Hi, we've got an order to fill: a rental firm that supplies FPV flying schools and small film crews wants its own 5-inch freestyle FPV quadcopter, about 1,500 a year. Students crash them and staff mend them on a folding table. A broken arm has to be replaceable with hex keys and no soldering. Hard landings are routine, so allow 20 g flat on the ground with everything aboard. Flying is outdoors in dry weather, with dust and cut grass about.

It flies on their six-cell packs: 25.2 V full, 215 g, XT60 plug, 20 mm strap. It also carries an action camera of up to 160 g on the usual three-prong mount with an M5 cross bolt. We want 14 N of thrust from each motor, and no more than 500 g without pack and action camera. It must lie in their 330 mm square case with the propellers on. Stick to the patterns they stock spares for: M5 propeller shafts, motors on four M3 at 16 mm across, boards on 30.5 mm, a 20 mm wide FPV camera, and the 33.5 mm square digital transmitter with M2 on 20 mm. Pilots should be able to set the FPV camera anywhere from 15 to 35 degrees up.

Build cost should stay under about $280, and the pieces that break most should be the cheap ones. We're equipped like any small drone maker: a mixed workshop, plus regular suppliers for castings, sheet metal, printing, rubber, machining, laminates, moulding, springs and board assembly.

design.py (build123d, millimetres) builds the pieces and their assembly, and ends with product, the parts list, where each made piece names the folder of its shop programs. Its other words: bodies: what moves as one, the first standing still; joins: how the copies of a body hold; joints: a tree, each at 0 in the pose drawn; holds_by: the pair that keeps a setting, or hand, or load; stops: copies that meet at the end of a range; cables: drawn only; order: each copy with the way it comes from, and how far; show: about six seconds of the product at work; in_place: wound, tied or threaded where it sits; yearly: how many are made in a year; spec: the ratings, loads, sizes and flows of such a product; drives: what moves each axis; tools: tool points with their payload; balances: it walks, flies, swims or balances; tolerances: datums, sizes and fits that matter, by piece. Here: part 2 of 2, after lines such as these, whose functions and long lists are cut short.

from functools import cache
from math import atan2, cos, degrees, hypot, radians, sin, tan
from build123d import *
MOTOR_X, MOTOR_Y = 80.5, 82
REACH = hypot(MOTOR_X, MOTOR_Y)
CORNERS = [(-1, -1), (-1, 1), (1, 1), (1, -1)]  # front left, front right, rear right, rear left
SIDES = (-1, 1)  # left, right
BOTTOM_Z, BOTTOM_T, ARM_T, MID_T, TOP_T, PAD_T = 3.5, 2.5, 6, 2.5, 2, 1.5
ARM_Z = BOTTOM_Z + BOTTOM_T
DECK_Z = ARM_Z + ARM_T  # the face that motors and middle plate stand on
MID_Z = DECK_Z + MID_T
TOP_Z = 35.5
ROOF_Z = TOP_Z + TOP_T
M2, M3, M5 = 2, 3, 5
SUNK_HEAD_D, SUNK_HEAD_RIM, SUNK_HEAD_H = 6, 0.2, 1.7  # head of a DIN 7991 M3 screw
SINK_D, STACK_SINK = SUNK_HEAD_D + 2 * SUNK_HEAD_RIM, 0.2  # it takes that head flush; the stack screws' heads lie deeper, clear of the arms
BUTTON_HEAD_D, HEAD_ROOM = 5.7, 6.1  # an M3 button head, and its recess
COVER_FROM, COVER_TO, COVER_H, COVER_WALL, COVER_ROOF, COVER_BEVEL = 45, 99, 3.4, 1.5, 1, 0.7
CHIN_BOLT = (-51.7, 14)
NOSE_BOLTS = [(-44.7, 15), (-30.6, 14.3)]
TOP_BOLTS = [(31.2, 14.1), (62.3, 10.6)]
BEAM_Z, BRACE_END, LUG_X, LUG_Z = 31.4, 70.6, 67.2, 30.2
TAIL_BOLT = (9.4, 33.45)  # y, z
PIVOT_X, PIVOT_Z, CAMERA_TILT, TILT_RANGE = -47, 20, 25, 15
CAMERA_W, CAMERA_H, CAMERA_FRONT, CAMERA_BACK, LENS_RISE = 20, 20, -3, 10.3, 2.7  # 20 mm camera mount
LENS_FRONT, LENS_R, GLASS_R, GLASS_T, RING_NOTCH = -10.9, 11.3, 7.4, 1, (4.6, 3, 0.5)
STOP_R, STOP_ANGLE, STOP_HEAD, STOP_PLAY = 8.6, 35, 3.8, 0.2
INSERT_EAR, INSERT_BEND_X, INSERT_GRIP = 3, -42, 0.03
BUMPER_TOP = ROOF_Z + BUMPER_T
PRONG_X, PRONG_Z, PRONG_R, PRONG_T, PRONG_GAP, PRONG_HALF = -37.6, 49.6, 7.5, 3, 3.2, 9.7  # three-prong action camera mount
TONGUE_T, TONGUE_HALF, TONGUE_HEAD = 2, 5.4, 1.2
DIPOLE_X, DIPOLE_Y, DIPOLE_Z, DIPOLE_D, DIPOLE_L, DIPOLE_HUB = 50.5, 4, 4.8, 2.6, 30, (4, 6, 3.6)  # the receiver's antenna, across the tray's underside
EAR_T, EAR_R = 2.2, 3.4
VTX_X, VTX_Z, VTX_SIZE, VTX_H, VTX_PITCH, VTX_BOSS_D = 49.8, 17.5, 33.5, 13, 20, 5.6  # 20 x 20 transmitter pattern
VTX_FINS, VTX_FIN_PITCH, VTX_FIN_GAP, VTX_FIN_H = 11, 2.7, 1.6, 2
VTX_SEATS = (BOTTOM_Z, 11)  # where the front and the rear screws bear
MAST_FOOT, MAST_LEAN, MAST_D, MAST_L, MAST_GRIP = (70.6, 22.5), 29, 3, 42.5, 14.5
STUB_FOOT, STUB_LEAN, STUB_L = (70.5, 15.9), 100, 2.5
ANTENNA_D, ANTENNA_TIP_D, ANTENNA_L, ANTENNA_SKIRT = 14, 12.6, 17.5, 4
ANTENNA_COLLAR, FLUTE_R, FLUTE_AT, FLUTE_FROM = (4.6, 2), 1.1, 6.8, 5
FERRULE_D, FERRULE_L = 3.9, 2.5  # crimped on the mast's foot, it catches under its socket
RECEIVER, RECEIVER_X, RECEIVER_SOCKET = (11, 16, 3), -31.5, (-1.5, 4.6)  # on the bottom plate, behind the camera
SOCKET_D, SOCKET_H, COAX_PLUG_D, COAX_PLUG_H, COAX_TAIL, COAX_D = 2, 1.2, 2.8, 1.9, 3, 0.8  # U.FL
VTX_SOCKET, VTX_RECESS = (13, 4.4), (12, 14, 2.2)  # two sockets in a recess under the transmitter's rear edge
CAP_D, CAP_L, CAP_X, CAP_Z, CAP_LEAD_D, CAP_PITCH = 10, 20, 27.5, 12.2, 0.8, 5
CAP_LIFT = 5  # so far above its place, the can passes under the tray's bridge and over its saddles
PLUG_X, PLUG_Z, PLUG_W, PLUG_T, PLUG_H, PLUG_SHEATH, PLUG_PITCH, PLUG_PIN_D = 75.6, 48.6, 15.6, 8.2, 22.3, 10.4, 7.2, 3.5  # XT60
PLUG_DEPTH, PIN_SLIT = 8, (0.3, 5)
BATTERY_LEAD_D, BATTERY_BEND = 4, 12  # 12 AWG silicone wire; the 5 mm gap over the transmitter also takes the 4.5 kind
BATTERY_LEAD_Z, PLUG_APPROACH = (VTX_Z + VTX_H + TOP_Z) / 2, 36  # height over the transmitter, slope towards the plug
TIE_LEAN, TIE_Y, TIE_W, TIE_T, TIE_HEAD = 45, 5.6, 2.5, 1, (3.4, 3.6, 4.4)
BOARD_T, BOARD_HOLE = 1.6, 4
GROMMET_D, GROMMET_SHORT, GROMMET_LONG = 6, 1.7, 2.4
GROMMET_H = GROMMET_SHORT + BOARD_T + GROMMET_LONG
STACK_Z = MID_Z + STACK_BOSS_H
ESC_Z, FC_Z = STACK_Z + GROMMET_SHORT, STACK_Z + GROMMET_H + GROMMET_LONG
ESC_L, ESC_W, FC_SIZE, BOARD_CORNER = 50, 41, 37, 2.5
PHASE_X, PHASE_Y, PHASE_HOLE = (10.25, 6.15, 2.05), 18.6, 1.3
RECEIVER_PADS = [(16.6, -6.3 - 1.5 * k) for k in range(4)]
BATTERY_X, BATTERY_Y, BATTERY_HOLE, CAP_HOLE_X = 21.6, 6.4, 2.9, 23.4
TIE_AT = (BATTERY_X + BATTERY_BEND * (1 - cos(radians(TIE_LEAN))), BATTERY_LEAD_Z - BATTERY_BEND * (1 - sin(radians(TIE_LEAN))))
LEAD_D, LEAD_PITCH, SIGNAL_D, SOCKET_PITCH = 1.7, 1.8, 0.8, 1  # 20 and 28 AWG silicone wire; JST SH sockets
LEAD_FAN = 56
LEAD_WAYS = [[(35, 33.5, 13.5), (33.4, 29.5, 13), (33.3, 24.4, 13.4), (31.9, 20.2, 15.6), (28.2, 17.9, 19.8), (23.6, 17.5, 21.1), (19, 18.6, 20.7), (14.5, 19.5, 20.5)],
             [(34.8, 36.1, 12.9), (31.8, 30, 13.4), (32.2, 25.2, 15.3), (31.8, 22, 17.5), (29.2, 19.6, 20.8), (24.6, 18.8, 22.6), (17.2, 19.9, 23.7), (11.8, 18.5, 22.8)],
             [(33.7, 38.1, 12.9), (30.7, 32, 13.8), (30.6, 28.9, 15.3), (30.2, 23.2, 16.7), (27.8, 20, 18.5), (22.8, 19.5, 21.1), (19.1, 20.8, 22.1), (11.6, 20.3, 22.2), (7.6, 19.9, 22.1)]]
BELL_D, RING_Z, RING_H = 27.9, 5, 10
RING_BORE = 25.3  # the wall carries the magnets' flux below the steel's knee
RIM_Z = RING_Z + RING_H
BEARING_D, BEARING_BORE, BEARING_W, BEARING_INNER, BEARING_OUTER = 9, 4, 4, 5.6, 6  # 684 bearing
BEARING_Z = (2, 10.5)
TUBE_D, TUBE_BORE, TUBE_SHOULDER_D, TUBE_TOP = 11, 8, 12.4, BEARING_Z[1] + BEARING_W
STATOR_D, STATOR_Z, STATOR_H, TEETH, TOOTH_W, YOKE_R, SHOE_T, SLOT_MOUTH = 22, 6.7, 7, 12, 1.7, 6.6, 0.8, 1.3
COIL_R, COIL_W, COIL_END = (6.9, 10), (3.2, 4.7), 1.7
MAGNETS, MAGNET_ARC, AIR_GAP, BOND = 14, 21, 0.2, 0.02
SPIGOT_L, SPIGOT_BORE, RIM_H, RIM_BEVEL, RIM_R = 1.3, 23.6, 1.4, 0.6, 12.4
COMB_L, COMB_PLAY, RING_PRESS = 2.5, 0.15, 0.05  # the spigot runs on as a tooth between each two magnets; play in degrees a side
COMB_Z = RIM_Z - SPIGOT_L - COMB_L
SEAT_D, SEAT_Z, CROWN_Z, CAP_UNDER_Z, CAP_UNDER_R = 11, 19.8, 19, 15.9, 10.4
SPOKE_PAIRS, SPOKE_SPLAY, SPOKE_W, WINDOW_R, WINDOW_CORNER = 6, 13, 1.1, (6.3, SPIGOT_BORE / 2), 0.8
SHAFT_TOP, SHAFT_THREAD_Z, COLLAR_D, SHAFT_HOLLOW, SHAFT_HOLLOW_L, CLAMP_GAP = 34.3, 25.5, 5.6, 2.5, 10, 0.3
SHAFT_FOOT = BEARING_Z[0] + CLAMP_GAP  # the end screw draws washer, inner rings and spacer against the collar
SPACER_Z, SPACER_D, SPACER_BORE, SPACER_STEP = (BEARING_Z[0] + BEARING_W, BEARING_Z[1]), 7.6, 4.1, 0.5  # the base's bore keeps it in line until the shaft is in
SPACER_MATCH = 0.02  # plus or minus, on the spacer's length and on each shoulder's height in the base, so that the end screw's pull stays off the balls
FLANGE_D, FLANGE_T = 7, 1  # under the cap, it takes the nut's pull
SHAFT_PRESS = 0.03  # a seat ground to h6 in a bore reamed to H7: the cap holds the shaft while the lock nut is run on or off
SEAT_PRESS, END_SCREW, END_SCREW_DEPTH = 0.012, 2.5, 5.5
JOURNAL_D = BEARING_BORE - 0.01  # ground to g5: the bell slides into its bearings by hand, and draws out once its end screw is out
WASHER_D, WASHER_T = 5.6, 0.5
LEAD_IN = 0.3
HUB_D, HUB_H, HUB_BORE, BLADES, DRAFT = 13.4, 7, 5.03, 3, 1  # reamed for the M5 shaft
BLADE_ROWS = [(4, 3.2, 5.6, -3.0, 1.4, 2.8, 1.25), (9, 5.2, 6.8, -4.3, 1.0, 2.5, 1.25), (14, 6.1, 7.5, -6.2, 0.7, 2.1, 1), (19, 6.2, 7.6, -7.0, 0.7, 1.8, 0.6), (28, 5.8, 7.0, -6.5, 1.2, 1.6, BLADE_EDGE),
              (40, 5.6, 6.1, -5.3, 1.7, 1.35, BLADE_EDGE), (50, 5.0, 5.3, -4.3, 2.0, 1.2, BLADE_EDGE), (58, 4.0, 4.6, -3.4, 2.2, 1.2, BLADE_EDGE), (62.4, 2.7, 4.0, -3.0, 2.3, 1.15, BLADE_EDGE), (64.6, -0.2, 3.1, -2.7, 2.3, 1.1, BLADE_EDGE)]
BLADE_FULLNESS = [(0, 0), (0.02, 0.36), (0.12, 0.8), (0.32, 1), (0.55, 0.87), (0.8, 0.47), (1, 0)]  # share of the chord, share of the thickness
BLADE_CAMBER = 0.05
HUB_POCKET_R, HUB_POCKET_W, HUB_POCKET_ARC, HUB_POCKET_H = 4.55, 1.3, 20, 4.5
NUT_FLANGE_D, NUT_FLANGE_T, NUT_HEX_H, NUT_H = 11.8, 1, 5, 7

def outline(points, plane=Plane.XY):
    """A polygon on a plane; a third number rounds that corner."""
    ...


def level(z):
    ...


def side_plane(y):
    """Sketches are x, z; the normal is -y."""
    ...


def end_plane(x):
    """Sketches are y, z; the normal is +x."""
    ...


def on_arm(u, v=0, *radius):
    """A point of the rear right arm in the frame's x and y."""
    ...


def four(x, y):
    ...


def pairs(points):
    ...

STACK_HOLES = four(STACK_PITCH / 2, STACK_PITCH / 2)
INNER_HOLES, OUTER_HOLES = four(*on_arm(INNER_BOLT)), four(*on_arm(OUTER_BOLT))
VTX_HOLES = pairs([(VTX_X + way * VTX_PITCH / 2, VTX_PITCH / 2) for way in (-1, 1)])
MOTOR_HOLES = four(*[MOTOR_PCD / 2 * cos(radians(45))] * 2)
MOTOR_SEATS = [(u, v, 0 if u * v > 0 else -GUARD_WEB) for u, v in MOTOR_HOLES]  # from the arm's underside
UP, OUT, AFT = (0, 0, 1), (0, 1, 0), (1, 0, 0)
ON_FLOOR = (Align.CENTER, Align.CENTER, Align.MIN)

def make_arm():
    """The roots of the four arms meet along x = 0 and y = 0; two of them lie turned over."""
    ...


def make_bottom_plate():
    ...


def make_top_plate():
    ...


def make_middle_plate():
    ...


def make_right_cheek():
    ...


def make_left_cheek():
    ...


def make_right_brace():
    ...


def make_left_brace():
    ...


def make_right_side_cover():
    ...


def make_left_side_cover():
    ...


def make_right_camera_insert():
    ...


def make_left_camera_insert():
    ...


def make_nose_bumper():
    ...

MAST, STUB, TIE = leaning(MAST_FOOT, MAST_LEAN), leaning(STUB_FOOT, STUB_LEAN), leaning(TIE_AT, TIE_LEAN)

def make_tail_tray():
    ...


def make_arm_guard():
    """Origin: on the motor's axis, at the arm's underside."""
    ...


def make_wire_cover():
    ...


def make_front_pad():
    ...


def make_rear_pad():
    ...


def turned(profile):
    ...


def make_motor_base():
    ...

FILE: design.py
def make_stator_core():
    with BuildPart() as core:
        with BuildSketch(level(STATOR_Z)):
            Circle(STATOR_D / 2)
            Circle(STATOR_D / 2 - SHOE_T, mode=Mode.SUBTRACT)
            with PolarLocations(STATOR_D / 2, TEETH, 180 / TEETH):
                Rectangle(3, SLOT_MOUTH, mode=Mode.SUBTRACT)
            with PolarLocations(STATOR_D / 2 - SHOE_T / 2, TEETH):
                Rectangle(STATOR_D / 2 - YOKE_R, TOOTH_W, align=(Align.MAX, Align.CENTER))
            Circle(YOKE_R)
            Circle(TUBE_D / 2 + BOND, mode=Mode.SUBTRACT)
        extrude(amount=STATOR_H)
    return core.part


def make_winding():
    with BuildPart(mode=Mode.PRIVATE) as coil:
        for r, w in zip(COIL_R, COIL_W):
            with BuildSketch(end_plane(r)):
                with Locations((0, STATOR_Z + STATOR_H / 2)):
                    RectangleRounded(w, STATOR_H + 2 * COIL_END, 1.4)
        loft(ruled=True)
        with Locations((STATOR_D / 2, 0, STATOR_Z)):
            Box(STATOR_D, TOOTH_W, STATOR_H, align=ON_FLOOR, mode=Mode.SUBTRACT)
    with BuildPart() as winding:
        with PolarLocations(0, TEETH):
            add(coil.part)
        with BuildSketch(level(STATOR_Z - COIL_END + 0.4)):  # the wires that link the coils
            Circle(COIL_R[0] + 0.5)
            Circle(YOKE_R, mode=Mode.SUBTRACT)
        extrude(amount=0.8)
    return winding.part


def make_magnet():
    inner, outer = STATOR_D / 2 + AIR_GAP, RING_BORE / 2 - BOND
    with BuildPart() as magnet:
        revolve(turned([(inner, STATOR_Z), (outer, STATOR_Z), (outer, STATOR_Z + STATOR_H), (inner, STATOR_Z + STATOR_H)]), Axis.Z, MAGNET_ARC)
    return magnet.part


def make_flux_ring():
    with BuildPart() as ring:
        with BuildSketch(level(RING_Z)):
            Circle(BELL_D / 2)
            Circle(RING_BORE / 2, mode=Mode.SUBTRACT)
        extrude(amount=RING_H)
        chamfer(ring.edges().filter_by(GeomType.CIRCLE).filter_by(lambda e: (e.radius < BELL_D / 2 - 0.1) == (e.center().Z > RING_Z + 1)), LEAD_IN)
    return ring.part


def cap_top():
    r = BELL_D / 2
    return [(SEAT_D / 2, SEAT_Z), (SEAT_D / 2, CROWN_Z), (RIM_R, RIM_Z + RIM_H), (r - RIM_BEVEL, RIM_Z + RIM_H), (r, RIM_Z + RIM_H - RIM_BEVEL), (r, RIM_Z)]


def cap_spigot():
    r = (RING_BORE + RING_PRESS) / 2
    return [(r, RIM_Z), (r, COMB_Z + LEAD_IN), (r - LEAD_IN, COMB_Z)]


def cap_inside():
    return [(SPIGOT_BORE / 2, COMB_Z), (SPIGOT_BORE / 2, RIM_Z + 0.1), (CAP_UNDER_R, CAP_UNDER_Z), (M5 / 2, CAP_UNDER_Z), (M5 / 2, SEAT_Z)]


def make_bell_cap():
    with BuildPart() as cap:
        revolve(turned(cap_top() + cap_spigot() + cap_inside()), Axis.Z)
        with BuildSketch(level(RIM_Z - SPIGOT_L)) as windows:
            Circle(WINDOW_R[1])
            Circle(WINDOW_R[0], mode=Mode.SUBTRACT)
            for way in (-1, 1):
                with PolarLocations(WINDOW_R[1], SPOKE_PAIRS, way * SPOKE_SPLAY):
                    Rectangle(WINDOW_R[1] + 2, SPOKE_W, mode=Mode.SUBTRACT)
            fillet(windows.vertices(), WINDOW_CORNER)
        extrude(amount=SEAT_Z, mode=Mode.SUBTRACT)
        with BuildSketch(level(COMB_Z)):  # a seat for each magnet
            with PolarLocations(0, MAGNETS):
                add(outline([(0, 0), *[(BELL_D * cos(radians(a)), BELL_D * sin(radians(a))) for a in (-COMB_PLAY, MAGNET_ARC + COMB_PLAY)]]))
        extrude(amount=COMB_L, mode=Mode.SUBTRACT)
    return cap.part


def shaft_upper(stock=0):
    """From the tip down to the flange; stock is left for grinding."""
    stud, seat, c = M5 / 2, (M5 + SHAFT_PRESS) / 2 + stock, FLANGE_D / 2
    return [(stud - 0.5, SHAFT_TOP), (stud, SHAFT_TOP - 0.5), (stud, SEAT_Z), (seat, SEAT_Z - LEAD_IN), (seat, CAP_UNDER_Z), (c, CAP_UNDER_Z)]


def shaft_lower(stock=0):
    """From the flange down to the foot."""
    r = JOURNAL_D / 2
    return [(FLANGE_D / 2, CAP_UNDER_Z - FLANGE_T), (COLLAR_D / 2, CAP_UNDER_Z - FLANGE_T), (COLLAR_D / 2, TUBE_TOP), (r + stock, TUBE_TOP), (r + stock, SHAFT_FOOT + LEAD_IN + stock), (r - LEAD_IN, SHAFT_FOOT)]


def make_motor_shaft():
    with BuildPart() as shaft:
        revolve(turned([(0, SHAFT_TOP), *shaft_upper(), *shaft_lower(), (0, SHAFT_FOOT)]), Axis.Z)
        with Locations((0, 0, SHAFT_TOP)):
            Hole(SHAFT_HOLLOW / 2, SHAFT_HOLLOW_L)
        with Locations((0, 0, SHAFT_FOOT)):
            Cylinder(END_SCREW / 2, END_SCREW_DEPTH, align=ON_FLOOR, mode=Mode.SUBTRACT)
    return shaft.part


def spacer_outside():
    """From the top down; its ends touch the inner rings only."""
    (low, high), end, r = SPACER_Z, BEARING_INNER / 2, SPACER_D / 2
    return [(end, high), (end, high - SPACER_STEP), (r, high - SPACER_STEP), (r, low + SPACER_STEP), (end, low + SPACER_STEP), (end, low)]


def make_bearing_spacer():
    with BuildPart() as spacer:
        revolve(turned([*spacer_outside(), *[(SPACER_BORE / 2, z) for z in SPACER_Z]]), Axis.Z)
    return spacer.part


# ---- Propellers
def camber_line(row, share):
    """y and z of a blade section's middle line, from the leading edge (0) to the trailing edge (1)."""
    y0, z0, y1, z1 = row[1:5]
    return y0 + (y1 - y0) * share, z0 + (z1 - z0) * share + 4 * BLADE_CAMBER * hypot(y1 - y0, z1 - z0) * share * (1 - share)


def blade_section(row, least):
    """An aerofoil: one curve from the trailing edge over the back, round the nose and along the face. least: its aft half is filled out to this thickness."""
    thickest, edge = row[5:]
    stations = [(way, share, full) for way, rows in ((1, BLADE_FULLNESS[:0:-1]), (-1, BLADE_FULLNESS)) for share, full in rows]
    points = []
    for way, share, full in stations:
        (y, z), thickness = camber_line(row, share), thickest * full + edge * share * (1 - full)
        stock = max(least - thickness, 0) if way < 0 and share > 0.5 else 0
        points.append(Vector(y, z + way * thickness / 2 - stock))
    with BuildSketch(end_plane(row[0])) as section:
        with BuildLine():
            add(Edge.make_spline(points, parameters=[1 - way * share ** 0.5 for way, share, _ in stations]))
            Line(points[0], points[-1])
        make_face()
    return section.sketch


def make_blade(least=0):
    with BuildPart() as blade:
        loft([blade_section(row, least) for row in BLADE_ROWS])
    return blade.part


@cache
def make_anticlockwise_propeller(least=0):
    blade = make_blade(least)
    with BuildPart() as propeller:
        with BuildSketch():
            Circle(HUB_D / 2)
        extrude(amount=HUB_H, taper=DRAFT)
        with PolarLocations(0, BLADES):
            add(blade)
        Hole(HUB_BORE / 2)
        with BuildSketch(level(HUB_H)):  # pockets that leave a rib in line with each blade
            for k in range(2 * BLADES):
                with BuildLine(mode=Mode.PRIVATE):
                    track = CenterArc((0, 0), HUB_POCKET_R, (k + 0.5) * 180 / BLADES - HUB_POCKET_ARC / 2, HUB_POCKET_ARC)
                SlotArc(track, HUB_POCKET_W)
        extrude(amount=-HUB_POCKET_H, taper=DRAFT, mode=Mode.SUBTRACT)
    return propeller.part


def make_clockwise_propeller():
    return mirror(make_anticlockwise_propeller(), Plane.XZ)


# ---- Boards
def make_board(length, width):
    with BuildPart() as board:
        with BuildSketch():
            RectangleRounded(length, width, BOARD_CORNER)
        extrude(amount=BOARD_T)
        with Locations(*STACK_HOLES):
            Hole(BOARD_HOLE / 2)
    return board.part


def make_speed_controller():
    with BuildPart() as board:
        add(make_board(ESC_L, ESC_W))
        with Locations(*pairs([(CAP_HOLE_X, CAP_PITCH / 2)])):
            Hole(CAP_LEAD_D / 2 + 0.1)
        with Locations(*pairs([(BATTERY_X, BATTERY_Y)])):
            Hole(BATTERY_HOLE / 2)
        with Locations(*[hole for x in PHASE_X for hole in four(x, PHASE_Y)]):
            Hole(PHASE_HOLE / 2)
    return board.part


def make_flight_controller():
    return make_board(FC_SIZE, FC_SIZE)


# ---- Bought parts
def make_ring(outer, inner, height):
    with BuildPart() as ring:
        Cylinder(outer / 2, height, align=ON_FLOOR)
        Hole(inner / 2)
    return ring.part


def make_screw(d, length, head, key, top):
    """head: its outline from the shank outward and up; key: across flats; top: height of the head's face."""
    with BuildPart() as screw:
        revolve(turned([(0, -length), (d / 2 - 0.3, -length), (d / 2, 0.3 - length), *head, (0, top)]), Axis.Z)
        with BuildSketch(level(top)):
            RegularPolygon(key / 2, 6, major_radius=False)
        extrude(amount=-0.55 * key, mode=Mode.SUBTRACT)
    return screw.part


def make_button_screw(d, length):
    r, h, key = {3: (BUTTON_HEAD_D / 2, 1.65, 2), 2.5: (2.35, 1.4, 1.5)}[d]  # ISO 7380
    dome = [(r * a, h * b) for a, b in ((1, 0), (1, 0.15), (0.91, 0.4), (0.76, 0.68), (0.6, 0.87), (0.44, 1))]
    return make_screw(d, length, [(d / 2, 0), *dome], key, h)


def make_cap_screw(d, length):
    r, key = {3: (2.75, 2.5), 2: (1.9, 1.5)}[d]  # ISO 4762
    return make_screw(d, length, [(d / 2, 0), (r, 0), (r, d - 0.2), (r - 0.2, d)], key, d)


def make_sunk_screw(length):
    return make_screw(M3, length, [(M3 / 2, -SUNK_HEAD_H), (SUNK_HEAD_D / 2, -SUNK_HEAD_RIM), (SUNK_HEAD_D / 2, 0)], 2, 0)


def make_lock_nut(d, flats, hex_h, height, flange=None):
    with BuildPart() as nut:
        with BuildSketch():
            RegularPolygon(flats / 2, 6, major_radius=False)
        extrude(amount=hex_h)
        revolve(turned([(0, 0), (flats, 0), (flats, hex_h - flats * 0.3), (flats / 2 - 0.05, hex_h), (0, hex_h)]), Axis.Z, mode=Mode.INTERSECT)
        revolve(turned([(0, 0), (flats * 0.47, 0), (flats * 0.47, height, 0.8), (0, height)]), Axis.Z)
        if flange:
            revolve(turned([(0, 0), (flange / 2, 0), (flange / 2, NUT_FLANGE_T), (flats * 0.48, NUT_FLANGE_T + 0.8), (0, NUT_FLANGE_T + 0.8)]), Axis.Z)
        Hole(d / 2)
    return nut.part


def make_grommet():
    r, neck, top = GROMMET_D / 2, BOARD_HOLE / 2, GROMMET_SHORT + BOARD_T
    with BuildPart() as grommet:
        revolve(turned([(M3 / 2, 0), (r, 0), (r, GROMMET_SHORT), (neck, GROMMET_SHORT), (neck, top), (r, top), (r, GROMMET_H), (M3 / 2, GROMMET_H)]), Axis.Z)
    return grommet.part


STOP_AT = (STOP_R * cos(radians(STOP_ANGLE)), STOP_R * sin(radians(STOP_ANGLE)))
CAMERA_THREAD = 3.6


def make_camera():
    """Origin on the tilt axis; it looks along -x."""
    with BuildPart() as camera:
        with BuildSketch(end_plane(CAMERA_FRONT)):
            with Locations((0, LENS_RISE)):
                RectangleRounded(CAMERA_W, CAMERA_H, 2.5)
        extrude(amount=CAMERA_BACK - CAMERA_FRONT)
        with BuildSketch(end_plane(CAMERA_FRONT)) as barrel:
            with Locations((0, LENS_RISE)):
                Circle(LENS_R)
                Rectangle(CAMERA_W - 0.6, 2 * LENS_R + 1, mode=Mode.INTERSECT)
            fillet(barrel.vertices(), 3)
        extrude(amount=LENS_FRONT - CAMERA_FRONT)
        chamfer(camera.edges().group_by(Axis.X)[0], 0.6)
        with Locations(end_plane(LENS_FRONT)), Locations((0, LENS_RISE)), PolarLocations(LENS_R, 4):  # notches in the lens ring
            Box(*RING_NOTCH, align=ON_FLOOR, mode=Mode.SUBTRACT)
        with Locations(end_plane(LENS_FRONT)), Locations((0, LENS_RISE)):
            Cylinder(GLASS_R, GLASS_T + 0.4, align=ON_FLOOR, mode=Mode.SUBTRACT)
        for side in SIDES:
            with Locations(side_plane(side * CAMERA_W / 2)), Locations((0, 0), STOP_AT):
                Cylinder(M2 / 2, 2 * CAMERA_THREAD, mode=Mode.SUBTRACT)
    return camera.part


def make_lens():
    with BuildPart() as lens:
        with Locations(end_plane(LENS_FRONT + 0.4)), Locations((0, LENS_RISE)):
            Cylinder(GLASS_R, GLASS_T, align=ON_FLOOR)
            Cylinder(1.5, 0.3, align=ON_FLOOR, mode=Mode.SUBTRACT)
    return lens.part


VTX_THREAD = 4.6


def make_transmitter():
    with BuildPart() as case:
        with BuildSketch():
            RectangleRounded(VTX_SIZE, VTX_SIZE, 2)
        extrude(amount=VTX_H)
        with Locations(level(VTX_H)), GridLocations(VTX_FIN_PITCH, 1, VTX_FINS, 1):
            Box(VTX_FIN_GAP, VTX_SIZE, 2 * VTX_FIN_H, mode=Mode.SUBTRACT)
        with GridLocations(VTX_PITCH, VTX_PITCH, 2, 2):
            Cylinder(M2 / 2, VTX_THREAD, align=ON_FLOOR, mode=Mode.SUBTRACT)
        with Locations((VTX_SIZE / 2, 0)):
            Box(*VTX_RECESS, align=(Align.MAX, Align.CENTER, Align.MIN), mode=Mode.SUBTRACT)
        with Locations(level(VTX_RECESS[2] - SOCKET_H)), Locations(*pairs([VTX_SOCKET])):
            Cylinder(SOCKET_D / 2, SOCKET_H, align=ON_FLOOR)
    return case.part

def make_antenna(stalk, ferrule=False):
    r, tip, top = ANTENNA_D / 2, ANTENNA_TIP_D / 2, stalk + ANTENNA_L
    with BuildPart() as antenna:
        revolve(turned([(0, 0), (MAST_D / 2, 0), (MAST_D / 2, stalk), (r, stalk, 1), (r, stalk + ANTENNA_SKIRT), (tip, top, 0.8), (0, top)]), Axis.Z)
        with Locations(level(stalk + FLUTE_FROM)), PolarLocations(FLUTE_AT, 4):
            Cylinder(FLUTE_R, ANTENNA_L, align=ON_FLOOR, mode=Mode.SUBTRACT)
        if ferrule:
            with Locations(level(stalk - ANTENNA_COLLAR[1])):
                Cylinder(ANTENNA_COLLAR[0] / 2, ANTENNA_COLLAR[1], align=ON_FLOOR)
            with Locations(level(-FERRULE_L)):
                Cone(MAST_D / 2 - LEAD_IN, FERRULE_D / 2, FERRULE_L, align=ON_FLOOR)
    return antenna.part


def plug_outline(grow, z):
    w, t = PLUG_W / 2 + grow, PLUG_T / 2 + grow
    return outline([(-t, -w, 0.4), (t, -w, 0.4), (t, w - 2.6), (t - 2.2, w), (2.2 - t, w), (-t, w - 2.6)], level(z))


def make_plug():
    with BuildPart() as plug:
        loft([plug_outline(-0.7, 0), plug_outline(0.1, PLUG_SHEATH)], ruled=True)
        extrude(plug_outline(0.6, PLUG_SHEATH), 1.2)
        extrude(plug_outline(0, PLUG_SHEATH), PLUG_H - PLUG_SHEATH)
        extrude(plug_outline(-0.6, PLUG_H), -PLUG_DEPTH, mode=Mode.SUBTRACT)
    return plug.part


def make_plug_pin():
    with BuildPart() as pin:
        revolve(turned([(0, 0), (PLUG_PIN_D / 2, 0), (PLUG_PIN_D / 2, PLUG_DEPTH - 0.4, 1), (0, PLUG_DEPTH - 0.4)]), Axis.Z)
        with Locations(level(PLUG_DEPTH)), PolarLocations(0, 2, 45, 180):  # slits that let it spring
            Box(PLUG_PIN_D + 1, *PIN_SLIT, align=(Align.CENTER, Align.CENTER, Align.MAX), mode=Mode.SUBTRACT)
    return pin.part


def make_capacitor():
    """Lies along x; its two leads bend up into the speed controller."""
    with BuildPart() as capacitor:
        with Locations(end_plane(0)):
            Cylinder(CAP_D / 2, CAP_L, align=ON_FLOOR)
        fillet(capacitor.edges().filter_by(GeomType.CIRCLE), 0.6)
        for side in SIDES:
            y, x = side * CAP_PITCH / 2, CAP_HOLE_X - CAP_X
            with BuildLine() as lead:
                FilletPolyline((0.5, y, 2.6), (x, y, 2.6), (x, y, ESC_Z + BOARD_T + 0.6 - CAP_Z), radius=1)
            with BuildSketch(end_plane(0.5)):
                with Locations((y, 2.6)):
                    Circle(CAP_LEAD_D / 2)
            sweep(path=lead.line)
    return capacitor.part


def make_lead_tie():
    """Drawn tight round both battery leads and the tray's tongue, which takes a pull on the plug."""
    width, height = 2 * TIE_Y + BATTERY_LEAD_D + 0.3, BATTERY_LEAD_D + TONGUE_T
    with BuildPart() as tie:
        with BuildSketch():
            with Locations((0, -TONGUE_T / 2)):
                RectangleRounded(width + 2 * TIE_T, height + 2 * TIE_T, BATTERY_LEAD_D / 2 + TIE_T)
                RectangleRounded(width, height, BATTERY_LEAD_D / 2, mode=Mode.SUBTRACT)
        extrude(amount=TIE_W / 2, both=True)
        with Locations((-width / 2 - TIE_T / 2, 0)):
            Box(*TIE_HEAD, align=(Align.MAX, Align.CENTER, Align.CENTER))
    return tie.part


def make_receiver():
    with BuildPart() as receiver:
        Box(*RECEIVER, align=ON_FLOOR)
        fillet(receiver.edges().filter_by(Axis.Y), 1)
        with Locations((*RECEIVER_SOCKET, RECEIVER[2])):
            Cylinder(SOCKET_D / 2, SOCKET_H, align=ON_FLOOR)
    return receiver.part


def make_coax_plug():
    """It stands on its socket's base; the lead leaves along x."""
    with BuildPart() as plug:
        Cylinder(COAX_PLUG_D / 2, COAX_PLUG_H, align=ON_FLOOR)
        with Locations((0, 0, COAX_PLUG_H)):
            Box(COAX_TAIL, 1.2, 1.2, align=(Align.MIN, Align.CENTER, Align.MAX))
        Cylinder(SOCKET_D / 2, SOCKET_H, align=ON_FLOOR, mode=Mode.SUBTRACT)
    return plug.part


def make_dipole():
    with BuildPart() as dipole:
        Cylinder(DIPOLE_D / 2, DIPOLE_L, rotation=(90, 0, 0))
        Box(*DIPOLE_HUB)
    return dipole.part


# ---- Places
HEADINGS = [degrees(atan2(sy * MOTOR_Y, sx * MOTOR_X)) for sx, sy in CORNERS]
ARMS = [Rot(0, 0, heading) for heading in HEADINGS]
MOTORS = [arm * Pos(REACH, 0, DECK_Z) for arm in ARMS]
ROTORS = [Pos(sx * MOTOR_X, sy * MOTOR_Y, DECK_Z) * Rot(0, 0, 0 if sx < 0 else 180) for sx, sy in CORNERS]
CAMERA = Pos(PIVOT_X, 0, PIVOT_Z) * Rot(0, CAMERA_TILT, 0)
PLUG = Pos(PLUG_X, 0, PLUG_Z)
FROM_BELOW = Rot(180, 0, 0)
COAX_PLUGS = [*[Pos(VTX_X + x, y, VTX_Z + VTX_RECESS[2]) * Rot(0, 180, 0) for x, y in pairs([VTX_SOCKET])],
              Pos(RECEIVER_X + RECEIVER_SOCKET[0], RECEIVER_SOCKET[1], ARM_Z + RECEIVER[2])]  # of the mast, the stub and the dipole

if __name__ == "__main__":
    arm, guard, wire_cover = make_arm(), make_arm_guard(), make_wire_cover()
    base, core, winding, magnet, ring, cap, shaft = make_motor_base(), make_stator_core(), make_winding(), make_magnet(), make_flux_ring(), make_bell_cap(), make_motor_shaft()
    outer_ring, inner_ring = make_ring(BEARING_D, BEARING_OUTER, BEARING_W), make_ring(BEARING_INNER, BEARING_BORE, BEARING_W)
    spacer, washer, end_screw = make_bearing_spacer(), make_ring(WASHER_D, END_SCREW + 0.2, WASHER_T), make_button_screw(END_SCREW, 5)
    anticlockwise, clockwise, propeller_nut = make_anticlockwise_propeller(), make_clockwise_propeller(), make_lock_nut(M5, 8, NUT_HEX_H, NUT_H, NUT_FLANGE_D)
    m3x8, m3x10, m3x12, m3x16 = (make_button_screw(M3, length) for length in (8, 10, 12, 16))
    m2x3, m2x6, m2x10, m2x18 = (make_cap_screw(M2, length) for length in (3, 6, 10, 18))
    tail_screw, top_screw, stack_screw = make_cap_screw(M3, 6), make_sunk_screw(6), make_sunk_screw(20)
    grommet, stack_nut, pin, coax_plug = make_grommet(), make_lock_nut(M3, 5.5, 2.4, 4), make_plug_pin(), make_coax_plug()
    assembly = Compound(children=[
        Pos(0, 0, BOTTOM_Z) * make_bottom_plate(),  # Bottom plate-1
        *[place * Pos(0, 0, ARM_Z + ARM_T / 2) * Rot(0 if sx == sy else 180, 0, 0) * arm for place, (sx, sy) in zip(ARMS, CORNERS)],  # Arm
        Location() * make_middle_plate(),  # Middle plate-1
        Location() * make_left_cheek(),  # Left cheek-1
        Location() * make_right_cheek(),  # Right cheek-1
        Location() * make_left_brace(),  # Left brace-1
        Location() * make_right_brace(),  # Right brace-1
        Pos(0, 0, TOP_Z) * make_top_plate(),  # Top plate-1
        Pos(0, 0, ROOF_Z) * make_front_pad(),  # Front pad-1
        Pos(0, 0, ROOF_Z) * make_rear_pad(),  # Rear pad-1
        Location() * make_left_side_cover(),  # Left side cover-1
        Location() * make_right_side_cover(),  # Right side cover-1
        Location() * make_left_camera_insert(),  # Left camera insert-1
        Location() * make_right_camera_insert(),  # Right camera insert-1
        Location() * make_nose_bumper(),  # Nose bumper-1
        Location() * make_tail_tray(),  # Tail tray-1
        *[place * Pos(0, 0, -ARM_T) * guard for place in MOTORS],  # Arm guard
        *[place * Pos(0, 0, DECK_Z) * wire_cover for place in ARMS],  # Wire cover
        *[place * base for place in MOTORS],  # Motor base
        *[place * core for place in MOTORS],  # Stator core
        *[place * winding for place in MOTORS],  # Stator winding
        *[place * Pos(0, 0, z) * outer_ring for place in MOTORS for z in BEARING_Z],  # Bearing outer ring
        *[place * Pos(0, 0, z) * inner_ring for place in ROTORS for z in BEARING_Z],  # Bearing inner ring
        *[place * spacer for place in ROTORS],  # Bearing spacer
        *[place * shaft for place in ROTORS],  # Motor shaft
        *[place * cap for place in ROTORS],  # Bell cap
        *[place * ring for place in ROTORS],  # Flux ring
        *[place * Rot(0, 0, k * 360 / MAGNETS) * magnet for place in ROTORS for k in range(MAGNETS)],  # Magnet
        *[place * Pos(0, 0, BEARING_Z[0] - WASHER_T) * washer for place in ROTORS],  # Shaft washer
        *[place * Pos(0, 0, BEARING_Z[0] - WASHER_T) * FROM_BELOW * end_screw for place in ROTORS],  # Shaft screw
        *[place * Pos(0, 0, SEAT_Z) * anticlockwise for place in ROTORS[0::2]],  # Anticlockwise propeller
        *[place * Pos(0, 0, SEAT_Z) * clockwise for place in ROTORS[1::2]],  # Clockwise propeller
        *[place * Pos(0, 0, SEAT_Z + HUB_H) * propeller_nut for place in ROTORS],  # Propeller nut
        *[place * Pos(u, v, z - ARM_T) * FROM_BELOW * m3x10 for place in MOTORS for u, v, z in MOTOR_SEATS],  # Motor screw
        *[Pos(x, y, BOTTOM_Z) * FROM_BELOW * m3x12 for x, y in INNER_HOLES],  # Inner arm screw
        *[Pos(x, y, BOTTOM_Z) * FROM_BELOW * m3x16 for x, y in OUTER_HOLES],  # Outer arm screw
        *[Pos(x, y, BOTTOM_Z) * FROM_BELOW * m3x8 for x, y in pairs([CHIN_BOLT])],  # Chin screw
        *[Pos(x, y, BUMPER_TOP) * m3x8 for x, y in pairs(NOSE_BOLTS[:1])],  # Front bumper screw
        *[Pos(x, y, BUMPER_TOP) * m3x10 for x, y in pairs(NOSE_BOLTS[1:])],  # Rear bumper screw
        *[Pos(x, y, ROOF_Z) * top_screw for x, y in pairs(TOP_BOLTS)],  # Top screw
        *[Pos(BRACE_END + EAR_T, side * TAIL_BOLT[0], TAIL_BOLT[1]) * Rot(0, 90, 0) * tail_screw for side in SIDES],  # Tail screw
        *[Pos(x, y, DECK_Z + STACK_SINK) * FROM_BELOW * stack_screw for x, y in STACK_HOLES],  # Stack screw
        *[Pos(x, y, STACK_Z) * grommet for x, y in STACK_HOLES],  # Grommet
        *[Pos(x, y, STACK_Z + 2 * GROMMET_H) * FROM_BELOW * grommet for x, y in STACK_HOLES],  # Grommet
        *[Pos(x, y, STACK_Z + 2 * GROMMET_H) * stack_nut for x, y in STACK_HOLES],  # Stack nut
        Pos(0, 0, ESC_Z) * make_speed_controller(),  # Speed controller-1
        Pos(0, 0, FC_Z) * make_flight_controller(),  # Flight controller-1
        Pos(CAP_X, 0, CAP_Z) * make_capacitor(),  # Capacitor-1
        Pos(RECEIVER_X, 0, ARM_Z) * make_receiver(),  # Receiver-1
        Pos(DIPOLE_X, DIPOLE_Y, DIPOLE_Z) * make_dipole(),  # Receiver antenna-1
        Pos(VTX_X, 0, VTX_Z) * make_transmitter(),  # Video transmitter-1
        *[Pos(x, y, VTX_SEATS[0]) * FROM_BELOW * m2x18 for x, y in VTX_HOLES[:2]],  # Front transmitter screw
        *[Pos(x, y, VTX_SEATS[1]) * FROM_BELOW * m2x10 for x, y in VTX_HOLES[2:]],  # Rear transmitter screw
        MAST.location * make_antenna(MAST_L, ferrule=True),  # Mast antenna-1
        STUB.location * make_antenna(STUB_L),  # Stub antenna-1
        *[place * coax_plug for place in COAX_PLUGS],  # Antenna plug
        CAMERA * make_camera(),  # Camera-1
        CAMERA * make_lens(),  # Lens-1
        *[CAMERA * Pos(0, side * (CAMERA_W / 2 + INSERT_EAR), 0) * Rot(-90 * side, 0, 0) * m2x6 for side in SIDES],  # Pivot screw
        *[CAMERA * Pos(STOP_AT[0], side * CAMERA_W / 2, STOP_AT[1]) * Rot(-90 * side, 0, 0) * m2x3 for side in SIDES],  # Stop screw
        TIE.location * make_lead_tie(),  # Lead tie-1
        PLUG * make_plug(),  # Battery plug-1
        *[PLUG * Pos(0, side * PLUG_PITCH / 2, PLUG_H - PLUG_DEPTH) * pin for side in SIDES],  # Plug pin
    ])


# ---- Product
def copies(name, count):
    return [f"{name}-{k + 1}" for k in range(count)]


def made(folder, material, finish, **more):
    return {"folder": folder, "material": material, "finish": finish, **more}


def bought(name, material, finish, grams, threads=None):
    return {"bought": name, "material": material, "finish": finish, "grams": grams, **({"threads": threads} if threads else {})}


def thread(d, start, end, male=False):
    return {"male": male, "d": d, "pitch": {2: 0.4, 2.5: 0.45, 3: 0.5, 5: 0.8}[d], "from": list(start), "to": list(end)}


def sunk_screw(length, grams):
    return bought(f"countersunk socket screw DIN 7991 M3x{length}", "steel, class 10.9", "#5c5c5e steel", grams, [thread(M3, (0, 0, -SUNK_HEAD_H), (0, 0, -length), True)])


def matched_faces(inner, outer, levels):
    """The ring faces, between two diameters, that set the bearings apart."""
    return {"general": "ISO 2768-mK", "features": [{"at": [(inner + outer) / 4, 0, z], "place": SPACER_MATCH} for z in levels]}


def put(*names, way=UP, travel=40, **more):
    return {"put": [n for name in names for n in ([name] if isinstance(name, str) else name)], "from": list(way), "travel": travel, **more}


def spot(place, *point):
    return [round(v, 2) for v in (place * Pos(*point)).position]


CARBON = "phenolic laminate"
ALLOY, ANODISED, FROSTED, HAZY, SMOKED = "aluminium 7075-T6", "#66808a anodised", "#e2e2e2 plastic", "#b9babc plastic", "#6e6e70 plastic"
RED_WIRE, WHITE_WIRE = "#d3242b rubber", "#e8e8e8 rubber"
STATOR = "wound stator 2207, 12 teeth, 1960 KV, 40 A, for a brushless outrunner motor"
CAMERA_UNIT, XT60 = "digital FPV camera, 20 mm", "XT60H plug with sheath, 60 A"
ROTOR_NAMES = ["front left rotor", "front right rotor", "rear right rotor", "rear left rotor"]
PROPELLERS = ["Anticlockwise propeller-1", "Clockwise propeller-1", "Anticlockwise propeller-2", "Clockwise propeller-2"]
DOWN, FORWARD, LEFT = (0, 0, -1), (-1, 0, 0), (0, -1, 0)


def magnets(k):
    return copies("Magnet", MAGNETS * k)[-MAGNETS:]


def rotor_copies(k):
    single = ["Motor shaft", "Bearing spacer", "Bell cap", "Flux ring", "Shaft washer", "Shaft screw", "Propeller nut"]
    return [*[f"{name}-{k}" for name in single], f"Bearing inner ring-{2 * k - 1}", f"Bearing inner ring-{2 * k}", *magnets(k), PROPELLERS[k - 1]]


def motor_joins(k):
    return [[f"Stator core-{k}", f"Motor base-{k}", "glue"], [f"Motor shaft-{k}", f"Bell cap-{k}", "press"], [f"Flux ring-{k}", f"Bell cap-{k}", "press"],
            *[[magnet, f"{seat}-{k}", "glue"] for magnet in magnets(k) for seat in ("Flux ring", "Bell cap")],
            *[[f"Bearing outer ring-{n}", f"Motor base-{k}", "press"] for n in (2 * k - 1, 2 * k)]]


def thread_locks():
    cheeks, braces = ["Left cheek-1", "Right cheek-1"], ["Left brace-1", "Right brace-1"]
    seats = {"Shaft screw": copies("Motor shaft", 4), "Motor screw": [base for base in copies("Motor base", 4) for _ in MOTOR_HOLES],
             "Inner arm screw": ["Middle plate-1"] * 4, "Outer arm screw": cheeks + braces[::-1], "Top screw": braces * 2, "Tail screw": braces,
             "Chin screw": cheeks, "Front bumper screw": cheeks, "Rear bumper screw": cheeks, "Pivot screw": ["Camera-1"] * 2, "Stop screw": ["Camera-1"] * 2,
             "Front transmitter screw": ["Video transmitter-1"] * 2, "Rear transmitter screw": ["Video transmitter-1"] * 2}
    return [[f"{screw}-{k}", seat, "glue"] for screw, pieces in seats.items() for k, seat in enumerate(pieces, 1)]


def motor_steps(k):
    """Once its glue has cured, each bell is balanced to G6.3 in two planes, with epoxy putty in the ring's skirt and under the cap's rim; the putty is left out"""
    bell = [put(f"Bell cap-{k}"), put(f"Motor shaft-{k}", way=DOWN), put(f"Flux ring-{k}", way=DOWN), put(magnets(k), way=DOWN)]
    motor = [put(f"Motor base-{k}"), put(f"Bearing outer ring-{2 * k - 1}", f"Bearing inner ring-{2 * k - 1}", way=DOWN), put(f"Bearing spacer-{k}"),
             put(f"Bearing outer ring-{2 * k}", f"Bearing inner ring-{2 * k}"), put(f"Stator core-{k}", f"Stator winding-{k}"), put(f"@bell {k}"), put(f"Shaft washer-{k}", way=DOWN), put(f"Shaft screw-{k}", way=DOWN)]
    return [{"group": f"bell {k}", "steps": bell}, {"group": f"motor {k}", "steps": motor}, put(f"@motor {k}")]


def cable(d, finish, *points):
    """Each point is a place and a heading on the frame, or a body, a place and a heading."""
    return {"d": d, "finish": finish, "through": [[*(p[:-2] or ["frame"]), [round(v, 2) for v in p[-2]], [round(v, 3) for v in p[-1]]] for p in points]}


def motor_lead(sx, sy, k):
    """Lead k of three, from the winding along the arm, up through the notch and round the leg's foot to its pad."""
    v, inward, low = (k - 1) * LEAD_PITCH, Vector(on_arm(-1)), DECK_Z + LEAD_D / 2 + 0.1
    way = [Vector(p) for p in [(*on_arm(LEAD_FAN, v), low), *LEAD_WAYS[k], (PHASE_X[k], PHASE_Y, ESC_TOP + LEAD_D / 2)]]
    steps = [b - a for a, b in zip(way, way[1:])]
    headings = [inward, *[a.normalized() * b.length + b.normalized() * a.length for a, b in zip(steps, steps[1:])], steps[-1]]
    points = [(Vector(*on_arm(REACH - 8.6, v), DECK_Z + STATOR_Z - COIL_END), inward + Vector(DOWN)), (Vector(*on_arm(COVER_TO + 0.5, v), low), inward), *zip(way, headings)]
    return cable(LEAD_D, "black rubber", *[[(sx * p.X, sy * p.Y, p.Z) for p in point] for point in points])


def battery_lead(side, finish):
    """Up from its pad in one bend, over the transmitter, and up to the plug in two more with a straight between them."""
    r, slope, y = BATTERY_BEND, radians(PLUG_APPROACH), side * PLUG_PITCH / 2
    slanted, upright = (cos(slope), 0, sin(slope)), (PLUG_X - r * (1 - sin(slope)), y, PLUG_Z - r * cos(slope))
    start = upright[0] - (upright[2] - BATTERY_LEAD_Z - r * (1 - cos(slope))) / tan(slope) - r * sin(slope)
    return cable(BATTERY_LEAD_D, finish, ((BATTERY_X, side * BATTERY_Y, ESC_TOP), UP), ((BATTERY_X, side * BATTERY_Y, BATTERY_LEAD_Z - r), UP),
                 ((TIE_AT[0], side * TIE_Y, TIE_AT[1]), TIE.z_dir + Vector(0, -side * 0.1, 0)), ((BATTERY_X + r, side * (TIE_Y - 1), BATTERY_LEAD_Z), (1, -side * 0.1, 0)),
                 ((start, side * (PLUG_PITCH / 2 - 0.4), BATTERY_LEAD_Z), AFT), ((start + r * sin(slope), side * (PLUG_PITCH / 2 - 0.4), BATTERY_LEAD_Z + r * (1 - cos(slope))), slanted),
                 (upright, slanted), ((PLUG_X, y, PLUG_Z), UP))


def coax(k, *points):
    """From an antenna to the tail of plug k."""
    plug = COAX_PLUGS[k]
    tail = spot(plug, COAX_TAIL, 0, COAX_PLUG_H - 0.6)
    return cable(COAX_D, "black rubber", *points, (tail, (AFT if tail[0] < plug.position.X else FORWARD)))


def spare_lead(side):
    """A loop in the tray's well: with it the transmitter lifts out of its pocket far enough to be unplugged."""
    return [((63, side * 1.6, VTX_Z - 3.4), FORWARD), ((52, side * 1.2, VTX_Z - 5.6), FORWARD), ((49, side * 3, VTX_Z - 3), (0, side * 0.5, 0.8)), ((52, side * VTX_SOCKET[1], VTX_Z - 0.6), AFT),
            ((VTX_X + VTX_SIZE / 2 - VTX_RECESS[0], side * VTX_SOCKET[1], VTX_Z - 0.5), (1, 0, 0.1))]


def signal_wire(k, *points):
    """Wire 0 is the supply, wire 1 ground."""
    return cable(SIGNAL_D, (RED_WIRE, "black rubber", WHITE_WIRE)[min(k, 2)], *points)


def harness_wire(k):
    y = (3.5 - k) * SOCKET_PITCH
    return signal_wire(k, ((-ESC_L / 2 + 1, y, ESC_TOP + 1.5), FORWARD), ((-ESC_L / 2 - 3, y, FC_Z), UP), ((-FC_SIZE / 2 + 1, y, FC_TOP + 1.5), AFT))


def transmitter_wire(k):
    y = (k - 2.5) * SOCKET_PITCH
    return signal_wire(k, ((FC_SIZE / 2 - 1, y, FC_TOP + 1.5), AFT), ((BATTERY_X + 0.2, y, FC_Z + 0.4), (0.5, 0, -0.9)), ((BATTERY_X + 5, y, VTX_Z + 4), AFT), ((VTX_FRONT, y, VTX_Z + 4), AFT))


def receiver_wire(k):
    """From its pad forward over the flight controller, and down behind the camera."""
    (x, y), over, down = RECEIVER_PADS[k], FC_TOP + 4.2, -ESC_L / 2 - 3.6
    return signal_wire(k, ((x, y, FC_TOP), UP), ((x - 4, y, over), FORWARD), ((down + 4, -5 - k * SOCKET_PITCH, over), FORWARD), ((down, -4.6 - k * SOCKET_PITCH, over - 4), DOWN),
                       ((down, -4 - k * SOCKET_PITCH, ARM_Z + RECEIVER[2]), DOWN))


ESC_TOP, FC_TOP, VTX_FRONT = ESC_Z + BOARD_T, FC_Z + BOARD_T, VTX_X - VTX_SIZE / 2
# Rails:
#   VBAT   22.2 V, 25.2 V full, from the 6S battery by the XT60 and two 12 AWG leads; 6 A in hover, 60 A steady, 40 A a motor in bursts
#          At its rated 25 A a motor runs at 60% duty and takes 15 A from the rail; the capacitor and a 26 V surge diode take the spikes
#   9 V    1 A, step-down converter on the flight controller: video transmitter, and through it the camera
#   5 V    1 A, step-down converter on the flight controller: receiver and the 3.3 V regulator
#   3.3 V  0.5 A, flight controller: processor, gyro, barometer and log memory
#   10 V and 3.3 V on the speed controller: its four gate drivers and four controllers
# Each motor: one bridge of six 40 V, 1.43 milliohm transistors on the speed controller, by three 20 AWG leads; it brakes electrically and has no encoder.
# Eight-wire harness: VBAT, ground, current sense, a spare for telemetry and four throttle signals between the boards.
# Five wires to the transmitter: 9 V, ground, two serial lines and their ground; four to the receiver: 5 V, ground and two serial lines.
# Three coaxial leads end in U.FL plugs: mast and stub under the transmitter, the dipole on the receiver.
# Stop: the radio disarms all four bridges, and so does loss of the link; pulling the XT60 isolates everything.
CABLES = [
    *[motor_lead(sx, sy, k) for sx, sy in CORNERS for k in range(3)],
    battery_lead(-1, RED_WIRE), battery_lead(1, "black rubber"),
    *[harness_wire(k) for k in range(8)], *[transmitter_wire(k) for k in range(5)], *[receiver_wire(k) for k in range(4)],
    cable(2, "black rubber", ("camera", spot(CAMERA, CAMERA_BACK, 6, 9), (cos(radians(CAMERA_TILT)), 0, -sin(radians(CAMERA_TILT)))), ((-26, 6.4, 25.2), (0.7, 0.1, 0.7)), ((-16, 8, 31.3), AFT),
          ((14, 10.4, 31.3), AFT), ((23, 10.6, 27.6), (0.7, 0, -0.7)), ((VTX_FRONT - 2, 10.6, VTX_Z + 6.5), AFT), ((VTX_FRONT, 10.6, VTX_Z + 6.5), AFT)),  # camera
    coax(0, (MAST.offset(-FERRULE_L).origin, -MAST.z_dir), ((67, -1.1, VTX_Z - 1.7), (-0.6, -0.2, -0.75)), *spare_lead(-1)),
    coax(1, (STUB.origin, -STUB.z_dir), ((67, 1.1, VTX_Z - 2), (-1, 0.3, -0.3)), *spare_lead(1)),
    coax(2, ((DIPOLE_X, DIPOLE_Y, DIPOLE_Z + DIPOLE_HUB[2] / 2), UP), ((DIPOLE_X - 0.6, 5.2, 10.6), (-0.3, 0.3, 0.9)), ((48, 6, 14), (-0.6, 0.1, 0.8)), ((44.5, 5.8, 15.8), FORWARD), ((30, 5.2, 15.6), FORWARD),
         ((22, 4.2, MID_Z + 0.6), FORWARD), ((-21.5, 4.6, MID_Z + 0.6), FORWARD), ((-25.6, 4.6, 12.6), (-0.6, 0, -0.8))),
]

product = {
    "name": "5-inch freestyle FPV quadcopter",
    "yearly": 1500,
    "pieces": {
        "Arm": made("arm", CARBON, "#2b2b2c plastic"),
        "Bottom plate": made("bottom_plate", CARBON, "#2b2b2c plastic"),
        "Top plate": made("top_plate", CARBON, "#1c1c1d plastic"),
        "Middle plate": made("middle_plate", ALLOY, ANODISED),
        "Left cheek": made("left_cheek", ALLOY, ANODISED),
        "Right cheek": made("right_cheek", ALLOY, ANODISED),
        "Left brace": made("left_brace", ALLOY, ANODISED),
        "Right brace": made("right_brace", ALLOY, ANODISED),
        "Front pad": made("front_pad", "rubber", "#bfc2c7 rubber"),
        "Rear pad": made("rear_pad", "rubber", "#bfc2c7 rubber"),
        "Left side cover": made("left_side_cover", "TPU", HAZY),
        "Right side cover": made("right_side_cover", "TPU", HAZY),
        "Left camera insert": made("left_camera_insert", "TPU", HAZY),
        "Right camera insert": made("right_camera_insert", "TPU", HAZY),
        "Nose bumper": made("nose_bumper", "TPU", FROSTED),
        "Tail tray": made("tail_tray", "TPU", FROSTED),
        "Arm guard": made("arm_guard", "TPU", "clear"),
        "Wire cover": made("wire_cover", "ABS", "#303031 plastic"),
        "Motor base": made("motor_base", ALLOY, "#59636b anodised"),
        "Bell cap": made("bell_cap", ALLOY, "#59636b anodised"),
        "Bearing spacer": made("bearing_spacer", ALLOY, "aluminium"),
        "Flux ring": made("flux_ring", "mild steel S235", "black paint"),
        "Motor shaft": made("motor_shaft", "stainless steel 420", "stainless steel", threads=[thread(M5, (0, 0, SHAFT_THREAD_Z), (0, 0, SHAFT_TOP), True)]),
        "Anticlockwise propeller": made("anticlockwise_propeller", "PC", SMOKED),
        "Clockwise propeller": made("clockwise_propeller", "PC", SMOKED),
        "Speed controller": made("speed_controller", "FR4", "black plastic"),
        "Flight controller": made("flight_controller", "FR4", "black plastic"),
        "Stator core": bought(STATOR, "silicon steel", "#39463f paint", 7.5),
        "Stator winding": bought(STATOR, "copper", "copper", 5.5),
        "Magnet": bought("arc magnet N52H, 7 x 4.4 x 1.4, nickel plated", "neodymium", "nickel", 0.33),
        "Bearing outer ring": {"bought": "BEARING 684"},
        "Bearing inner ring": {"bought": "BEARING 684"},
        "Shaft washer": bought("brass washer 2.7 x 5.6 x 0.5", "brass", "brass", 0.08),
        "Shaft screw": {"bought": "ISO7380 M2.5x5"},
        "Propeller nut": bought("flanged nylon-insert lock nut M5, DIN 6926", "aluminium", "black anodised", 0.8, [thread(M5, (0, 0, 0), (0, 0, NUT_H))]),
        "Motor screw": {"bought": "ISO7380 M3x10", "finish": "blackened steel"},
        "Inner arm screw": {"bought": "ISO7380 M3x12", "finish": "blackened steel"},
        "Outer arm screw": {"bought": "ISO7380 M3x16", "finish": "blackened steel"},
        "Chin screw": {"bought": "ISO7380 M3x8", "finish": "stainless steel"},
        "Front bumper screw": {"bought": "ISO7380 M3x8", "finish": "stainless steel"},
        "Rear bumper screw": {"bought": "ISO7380 M3x10", "finish": "stainless steel"},
        "Top screw": sunk_screw(6, 0.35),
        "Stack screw": sunk_screw(20, 1),
        "Tail screw": {"bought": "ISO4762 M3x6", "finish": "stainless steel"},
        "Stack nut": {"bought": "ISO10511 M3"},
        "Front transmitter screw": {"bought": "ISO4762 M2x18", "finish": "blackened steel"},
        "Rear transmitter screw": {"bought": "ISO4762 M2x10", "finish": "blackened steel"},
        "Pivot screw": {"bought": "ISO4762 M2x6", "finish": "blackened steel"},
        "Stop screw": {"bought": "ISO4762 M2x3", "finish": "blackened steel"},
        "Grommet": bought("silicone damping grommet M3, for a 4 mm hole", "silicone", "black rubber", 0.11),
        "Capacitor": bought("low-ESR electrolytic capacitor 1000 uF 35 V, 10 x 20", "aluminium", "black plastic", 2.8),
        "Receiver": bought("2.4 GHz radio receiver with U.FL socket, sleeved, 5 V 0.1 A", "FR4", "black plastic", 0.7),
        "Receiver antenna": bought("2.4 GHz mini T dipole antenna, coil-loaded, 30 mm, on a 100 mm coaxial lead", "PVC", "black plastic", 0.9),
        "Antenna plug": bought("U.FL coaxial plug, crimped on its antenna's lead", "brass", "gold", 0.05),
        "Video transmitter": bought("digital video transmitter 5.8 GHz, finned case, 9 V 1 A", "aluminium", "#252527 anodised", 20,
                                    [thread(M2, (x - VTX_X, y, 0), (x - VTX_X, y, VTX_THREAD)) for x, y in VTX_HOLES]),
        "Mast antenna": bought("5.8 GHz circular antenna on a 42 mm coaxial stalk", "ABS", "#39393b plastic", 3.2),
        "Stub antenna": bought("5.8 GHz circular stub antenna", "ABS", "#39393b plastic", 2.4),
        "Camera": bought(CAMERA_UNIT, "aluminium", "#1b1b1c anodised", 13,
                         [thread(M2, (x, side * CAMERA_W / 2, z), (x, side * (CAMERA_W / 2 - CAMERA_THREAD), z)) for x, z in ((0, 0), STOP_AT) for side in SIDES]),
        "Lens": bought(CAMERA_UNIT, "glass", "#020203 paint", 0.5),
        "Lead tie": bought("nylon cable tie 2.5 x 100, trimmed", "PA6", "black plastic", 0.1),
        "Battery plug": bought(XT60, "PA6", "#404144 plastic", 2.6),
        "Plug pin": bought(XT60, "brass", "gold", 0.5),
    },
    "bodies": {"frame": ["Bottom plate-1"], **{name: rotor_copies(k + 1) for k, name in enumerate(ROTOR_NAMES)},
               "camera": ["Camera-1", "Lens-1", *copies("Pivot screw", 2), *copies("Stop screw", 2)]},
    "joins": [*[join for k in range(1, 5) for join in motor_joins(k)], *thread_locks(),
              # Pads, wire covers and receiver are on adhesive tape, which peels off
              ["Front pad-1", "Top plate-1", "glue"], ["Rear pad-1", "Top plate-1", "glue"], ["Receiver-1", "Bottom plate-1", "glue"],
              *[[f"Wire cover-{k}", f"Arm-{k}", "glue"] for k in range(1, 5)],
              ["Left camera insert-1", "Left cheek-1", "snap"], ["Right camera insert-1", "Right cheek-1", "snap"],
              *[[f"{side} side cover-1", plate, "snap"] for side in ("Left", "Right") for plate in ("Middle plate-1", "Top plate-1")],
              ["Mast antenna-1", "Tail tray-1", "press"], ["Mast antenna-1", "Tail tray-1", "snap"], ["Stub antenna-1", "Tail tray-1", "press"], ["Stub antenna-1", "Tail tray-1", "snap"],
              ["Receiver antenna-1", "Tail tray-1", "snap"], ["Capacitor-1", "Tail tray-1", "snap"], ["Lead tie-1", "Tail tray-1", "tie"],
              *[[plug, unit, "press"] for plug, unit in zip(copies("Antenna plug", 3), ["Video transmitter-1", "Video transmitter-1", "Receiver-1"])],
              ["Capacitor-1", "Speed controller-1", "solder"]],
    "joints": [*[{"name": name, "type": "hinge", "on": "frame", "moves": name, "at": spot(place, 0, 0, SEAT_Z), "axis": UP} for name, place in zip(ROTOR_NAMES, ROTORS)],
               {"name": "camera tilt", "type": "hinge", "on": "frame", "moves": "camera", "at": [PIVOT_X, 0, PIVOT_Z], "axis": OUT, "range": [-TILT_RANGE, TILT_RANGE],
                "holds_by": ["Camera-1", "Left camera insert-1"]}],
    "stops": [{"joint": "camera tilt", "at": way * TILT_RANGE, "between": ["Stop screw-1", "Left camera insert-1"]} for way in (-1, 1)],
    # 1960 KV gives 4.9 mN m an ampere: 0.12 N m at 25 A, 0.19 at 40 A; 31,000 rpm with the propeller on
    "drives": [{"joint": name, "by": [f"Stator core-{k + 1}", f"Flux ring-{k + 1}"], "rated": 0.12, "peak": 0.19, "speed": 186000} for k, name in enumerate(ROTOR_NAMES)],
    # The battery and its strap are the pilot's, like the action camera
    "tools": [{"on": "Nose bumper-1", "at": [PRONG_X, 0, PRONG_Z], "payload_kg": 0.16}, {"on": "Front pad-1", "at": [5, 0, ROOF_Z + PAD_T], "payload_kg": 0.215}],
    "balances": True,
    "tolerances": {"Motor base": matched_faces(TUBE_BORE, BEARING_D, SPACER_Z), "Bearing spacer": matched_faces(SPACER_BORE, BEARING_INNER, SPACER_Z[:1])},
    "cables": CABLES,

    # Leads are soldered or plugged as each unit goes in, and pads and tape are stuck on; the steps name only the pieces
    "order": [
        put("Middle plate-1"), put(copies("Stack screw", 4), way=DOWN), *[put(arm, way=DOWN) for arm in copies("Arm", 4)], put("Bottom plate-1", way=DOWN), put(copies("Inner arm screw", 4), way=DOWN),
        # The battery leads and the capacitor are soldered on the bench, the motor leads while the board still lies open
        {"group": "speed controller", "steps": [put("Speed controller-1"), put("Capacitor-1", way=DOWN), put(copies("Grommet", 4), travel=10)]},
        # The antennas' leads are laid through the tray's slit, slot and vent, and each antenna follows its lead
        # The capacitor goes in from ahead, under the tray's bridge, and snaps down; then board and tray are lowered together
        {"group": "tail", "steps": [put("Tail tray-1"), put("Mast antenna-1", way=MAST.z_dir), put("Stub antenna-1", way=STUB.z_dir), put("Receiver antenna-1", way=DOWN),
                                    {"put": ["@speed controller"], "path": [[0, 0, CAP_LIFT], [-2 * CAP_L, 0, 0]]}]}, put("@tail"),
        put("Receiver-1"), put("Antenna plug-3"),
        put("Battery plug-1", copies("Plug pin", 2), way=LEFT),
        *[step for k in range(1, 5) for step in motor_steps(k)], put(copies("Arm guard", 4), way=DOWN), put(copies("Motor screw", 16), way=DOWN), put(copies("Wire cover", 4)),
        {"group": "flight controller", "steps": [put("Flight controller-1"), put(copies("Grommet", 8)[4:], travel=10)]}, put("@flight controller"), put(copies("Stack nut", 4)),
        # The transmitter is plugged while it is held over the tray, with the battery leads laid aside; the spare lead folds into the well
        {"group": "transmitter", "steps": [put("Video transmitter-1"), put(copies("Antenna plug", 2), way=DOWN)]}, put("@transmitter"),
        put(copies("Front transmitter screw", 2), copies("Rear transmitter screw", 2), way=DOWN), {"put": ["Lead tie-1"], "in_place": "tied"},
        put("Left brace-1", "Right brace-1"), put(copies("Tail screw", 2), way=AFT),
        {"group": "camera", "steps": [put("Camera-1", "Lens-1"), put("Stop screw-1", way=LEFT), put("Stop screw-2", way=OUT),
                                      put("Left cheek-1", way=LEFT), put("Right cheek-1", way=OUT), put("Left camera insert-1", way=LEFT), put("Right camera insert-1", way=OUT),
                                      put("Pivot screw-1", way=LEFT), put("Pivot screw-2", way=OUT)]},
        put("@camera"), put(copies("Outer arm screw", 4), way=DOWN),
        put("Left side cover-1", "Right side cover-1"),
        put("Top plate-1"), put(copies("Top screw", 4)),
        put("Nose bumper-1", way=FORWARD), put(copies("Front bumper screw", 2), copies("Rear bumper screw", 2)), put(copies("Chin screw", 2), way=DOWN),
        put("Front pad-1", "Rear pad-1"), put(PROPELLERS), put(copies("Propeller nut", 4))],
    "show": [{"move": {"camera tilt": -TILT_RANGE}, "seconds": 0.6}, {"move": {"camera tilt": TILT_RANGE}, "seconds": 0.9},
             {"move": {name: 360 * (-1) ** k for k, name in enumerate(ROTOR_NAMES)}, "seconds": 1.5},
             {"move": {name: 2520 * (-1) ** k for k, name in enumerate(ROTOR_NAMES)}, "seconds": 3, "steady": True}],
    "spec": {"grams": 450, "volts": 25.2, "mates": [["Middle plate-1", "holes 30.5"], ["Motor shaft-1", "M5"]],
             "loads": [{"on": f"Motor base-{k}", "newtons": 14, "way": UP} for k in range(1, 5)]},
}
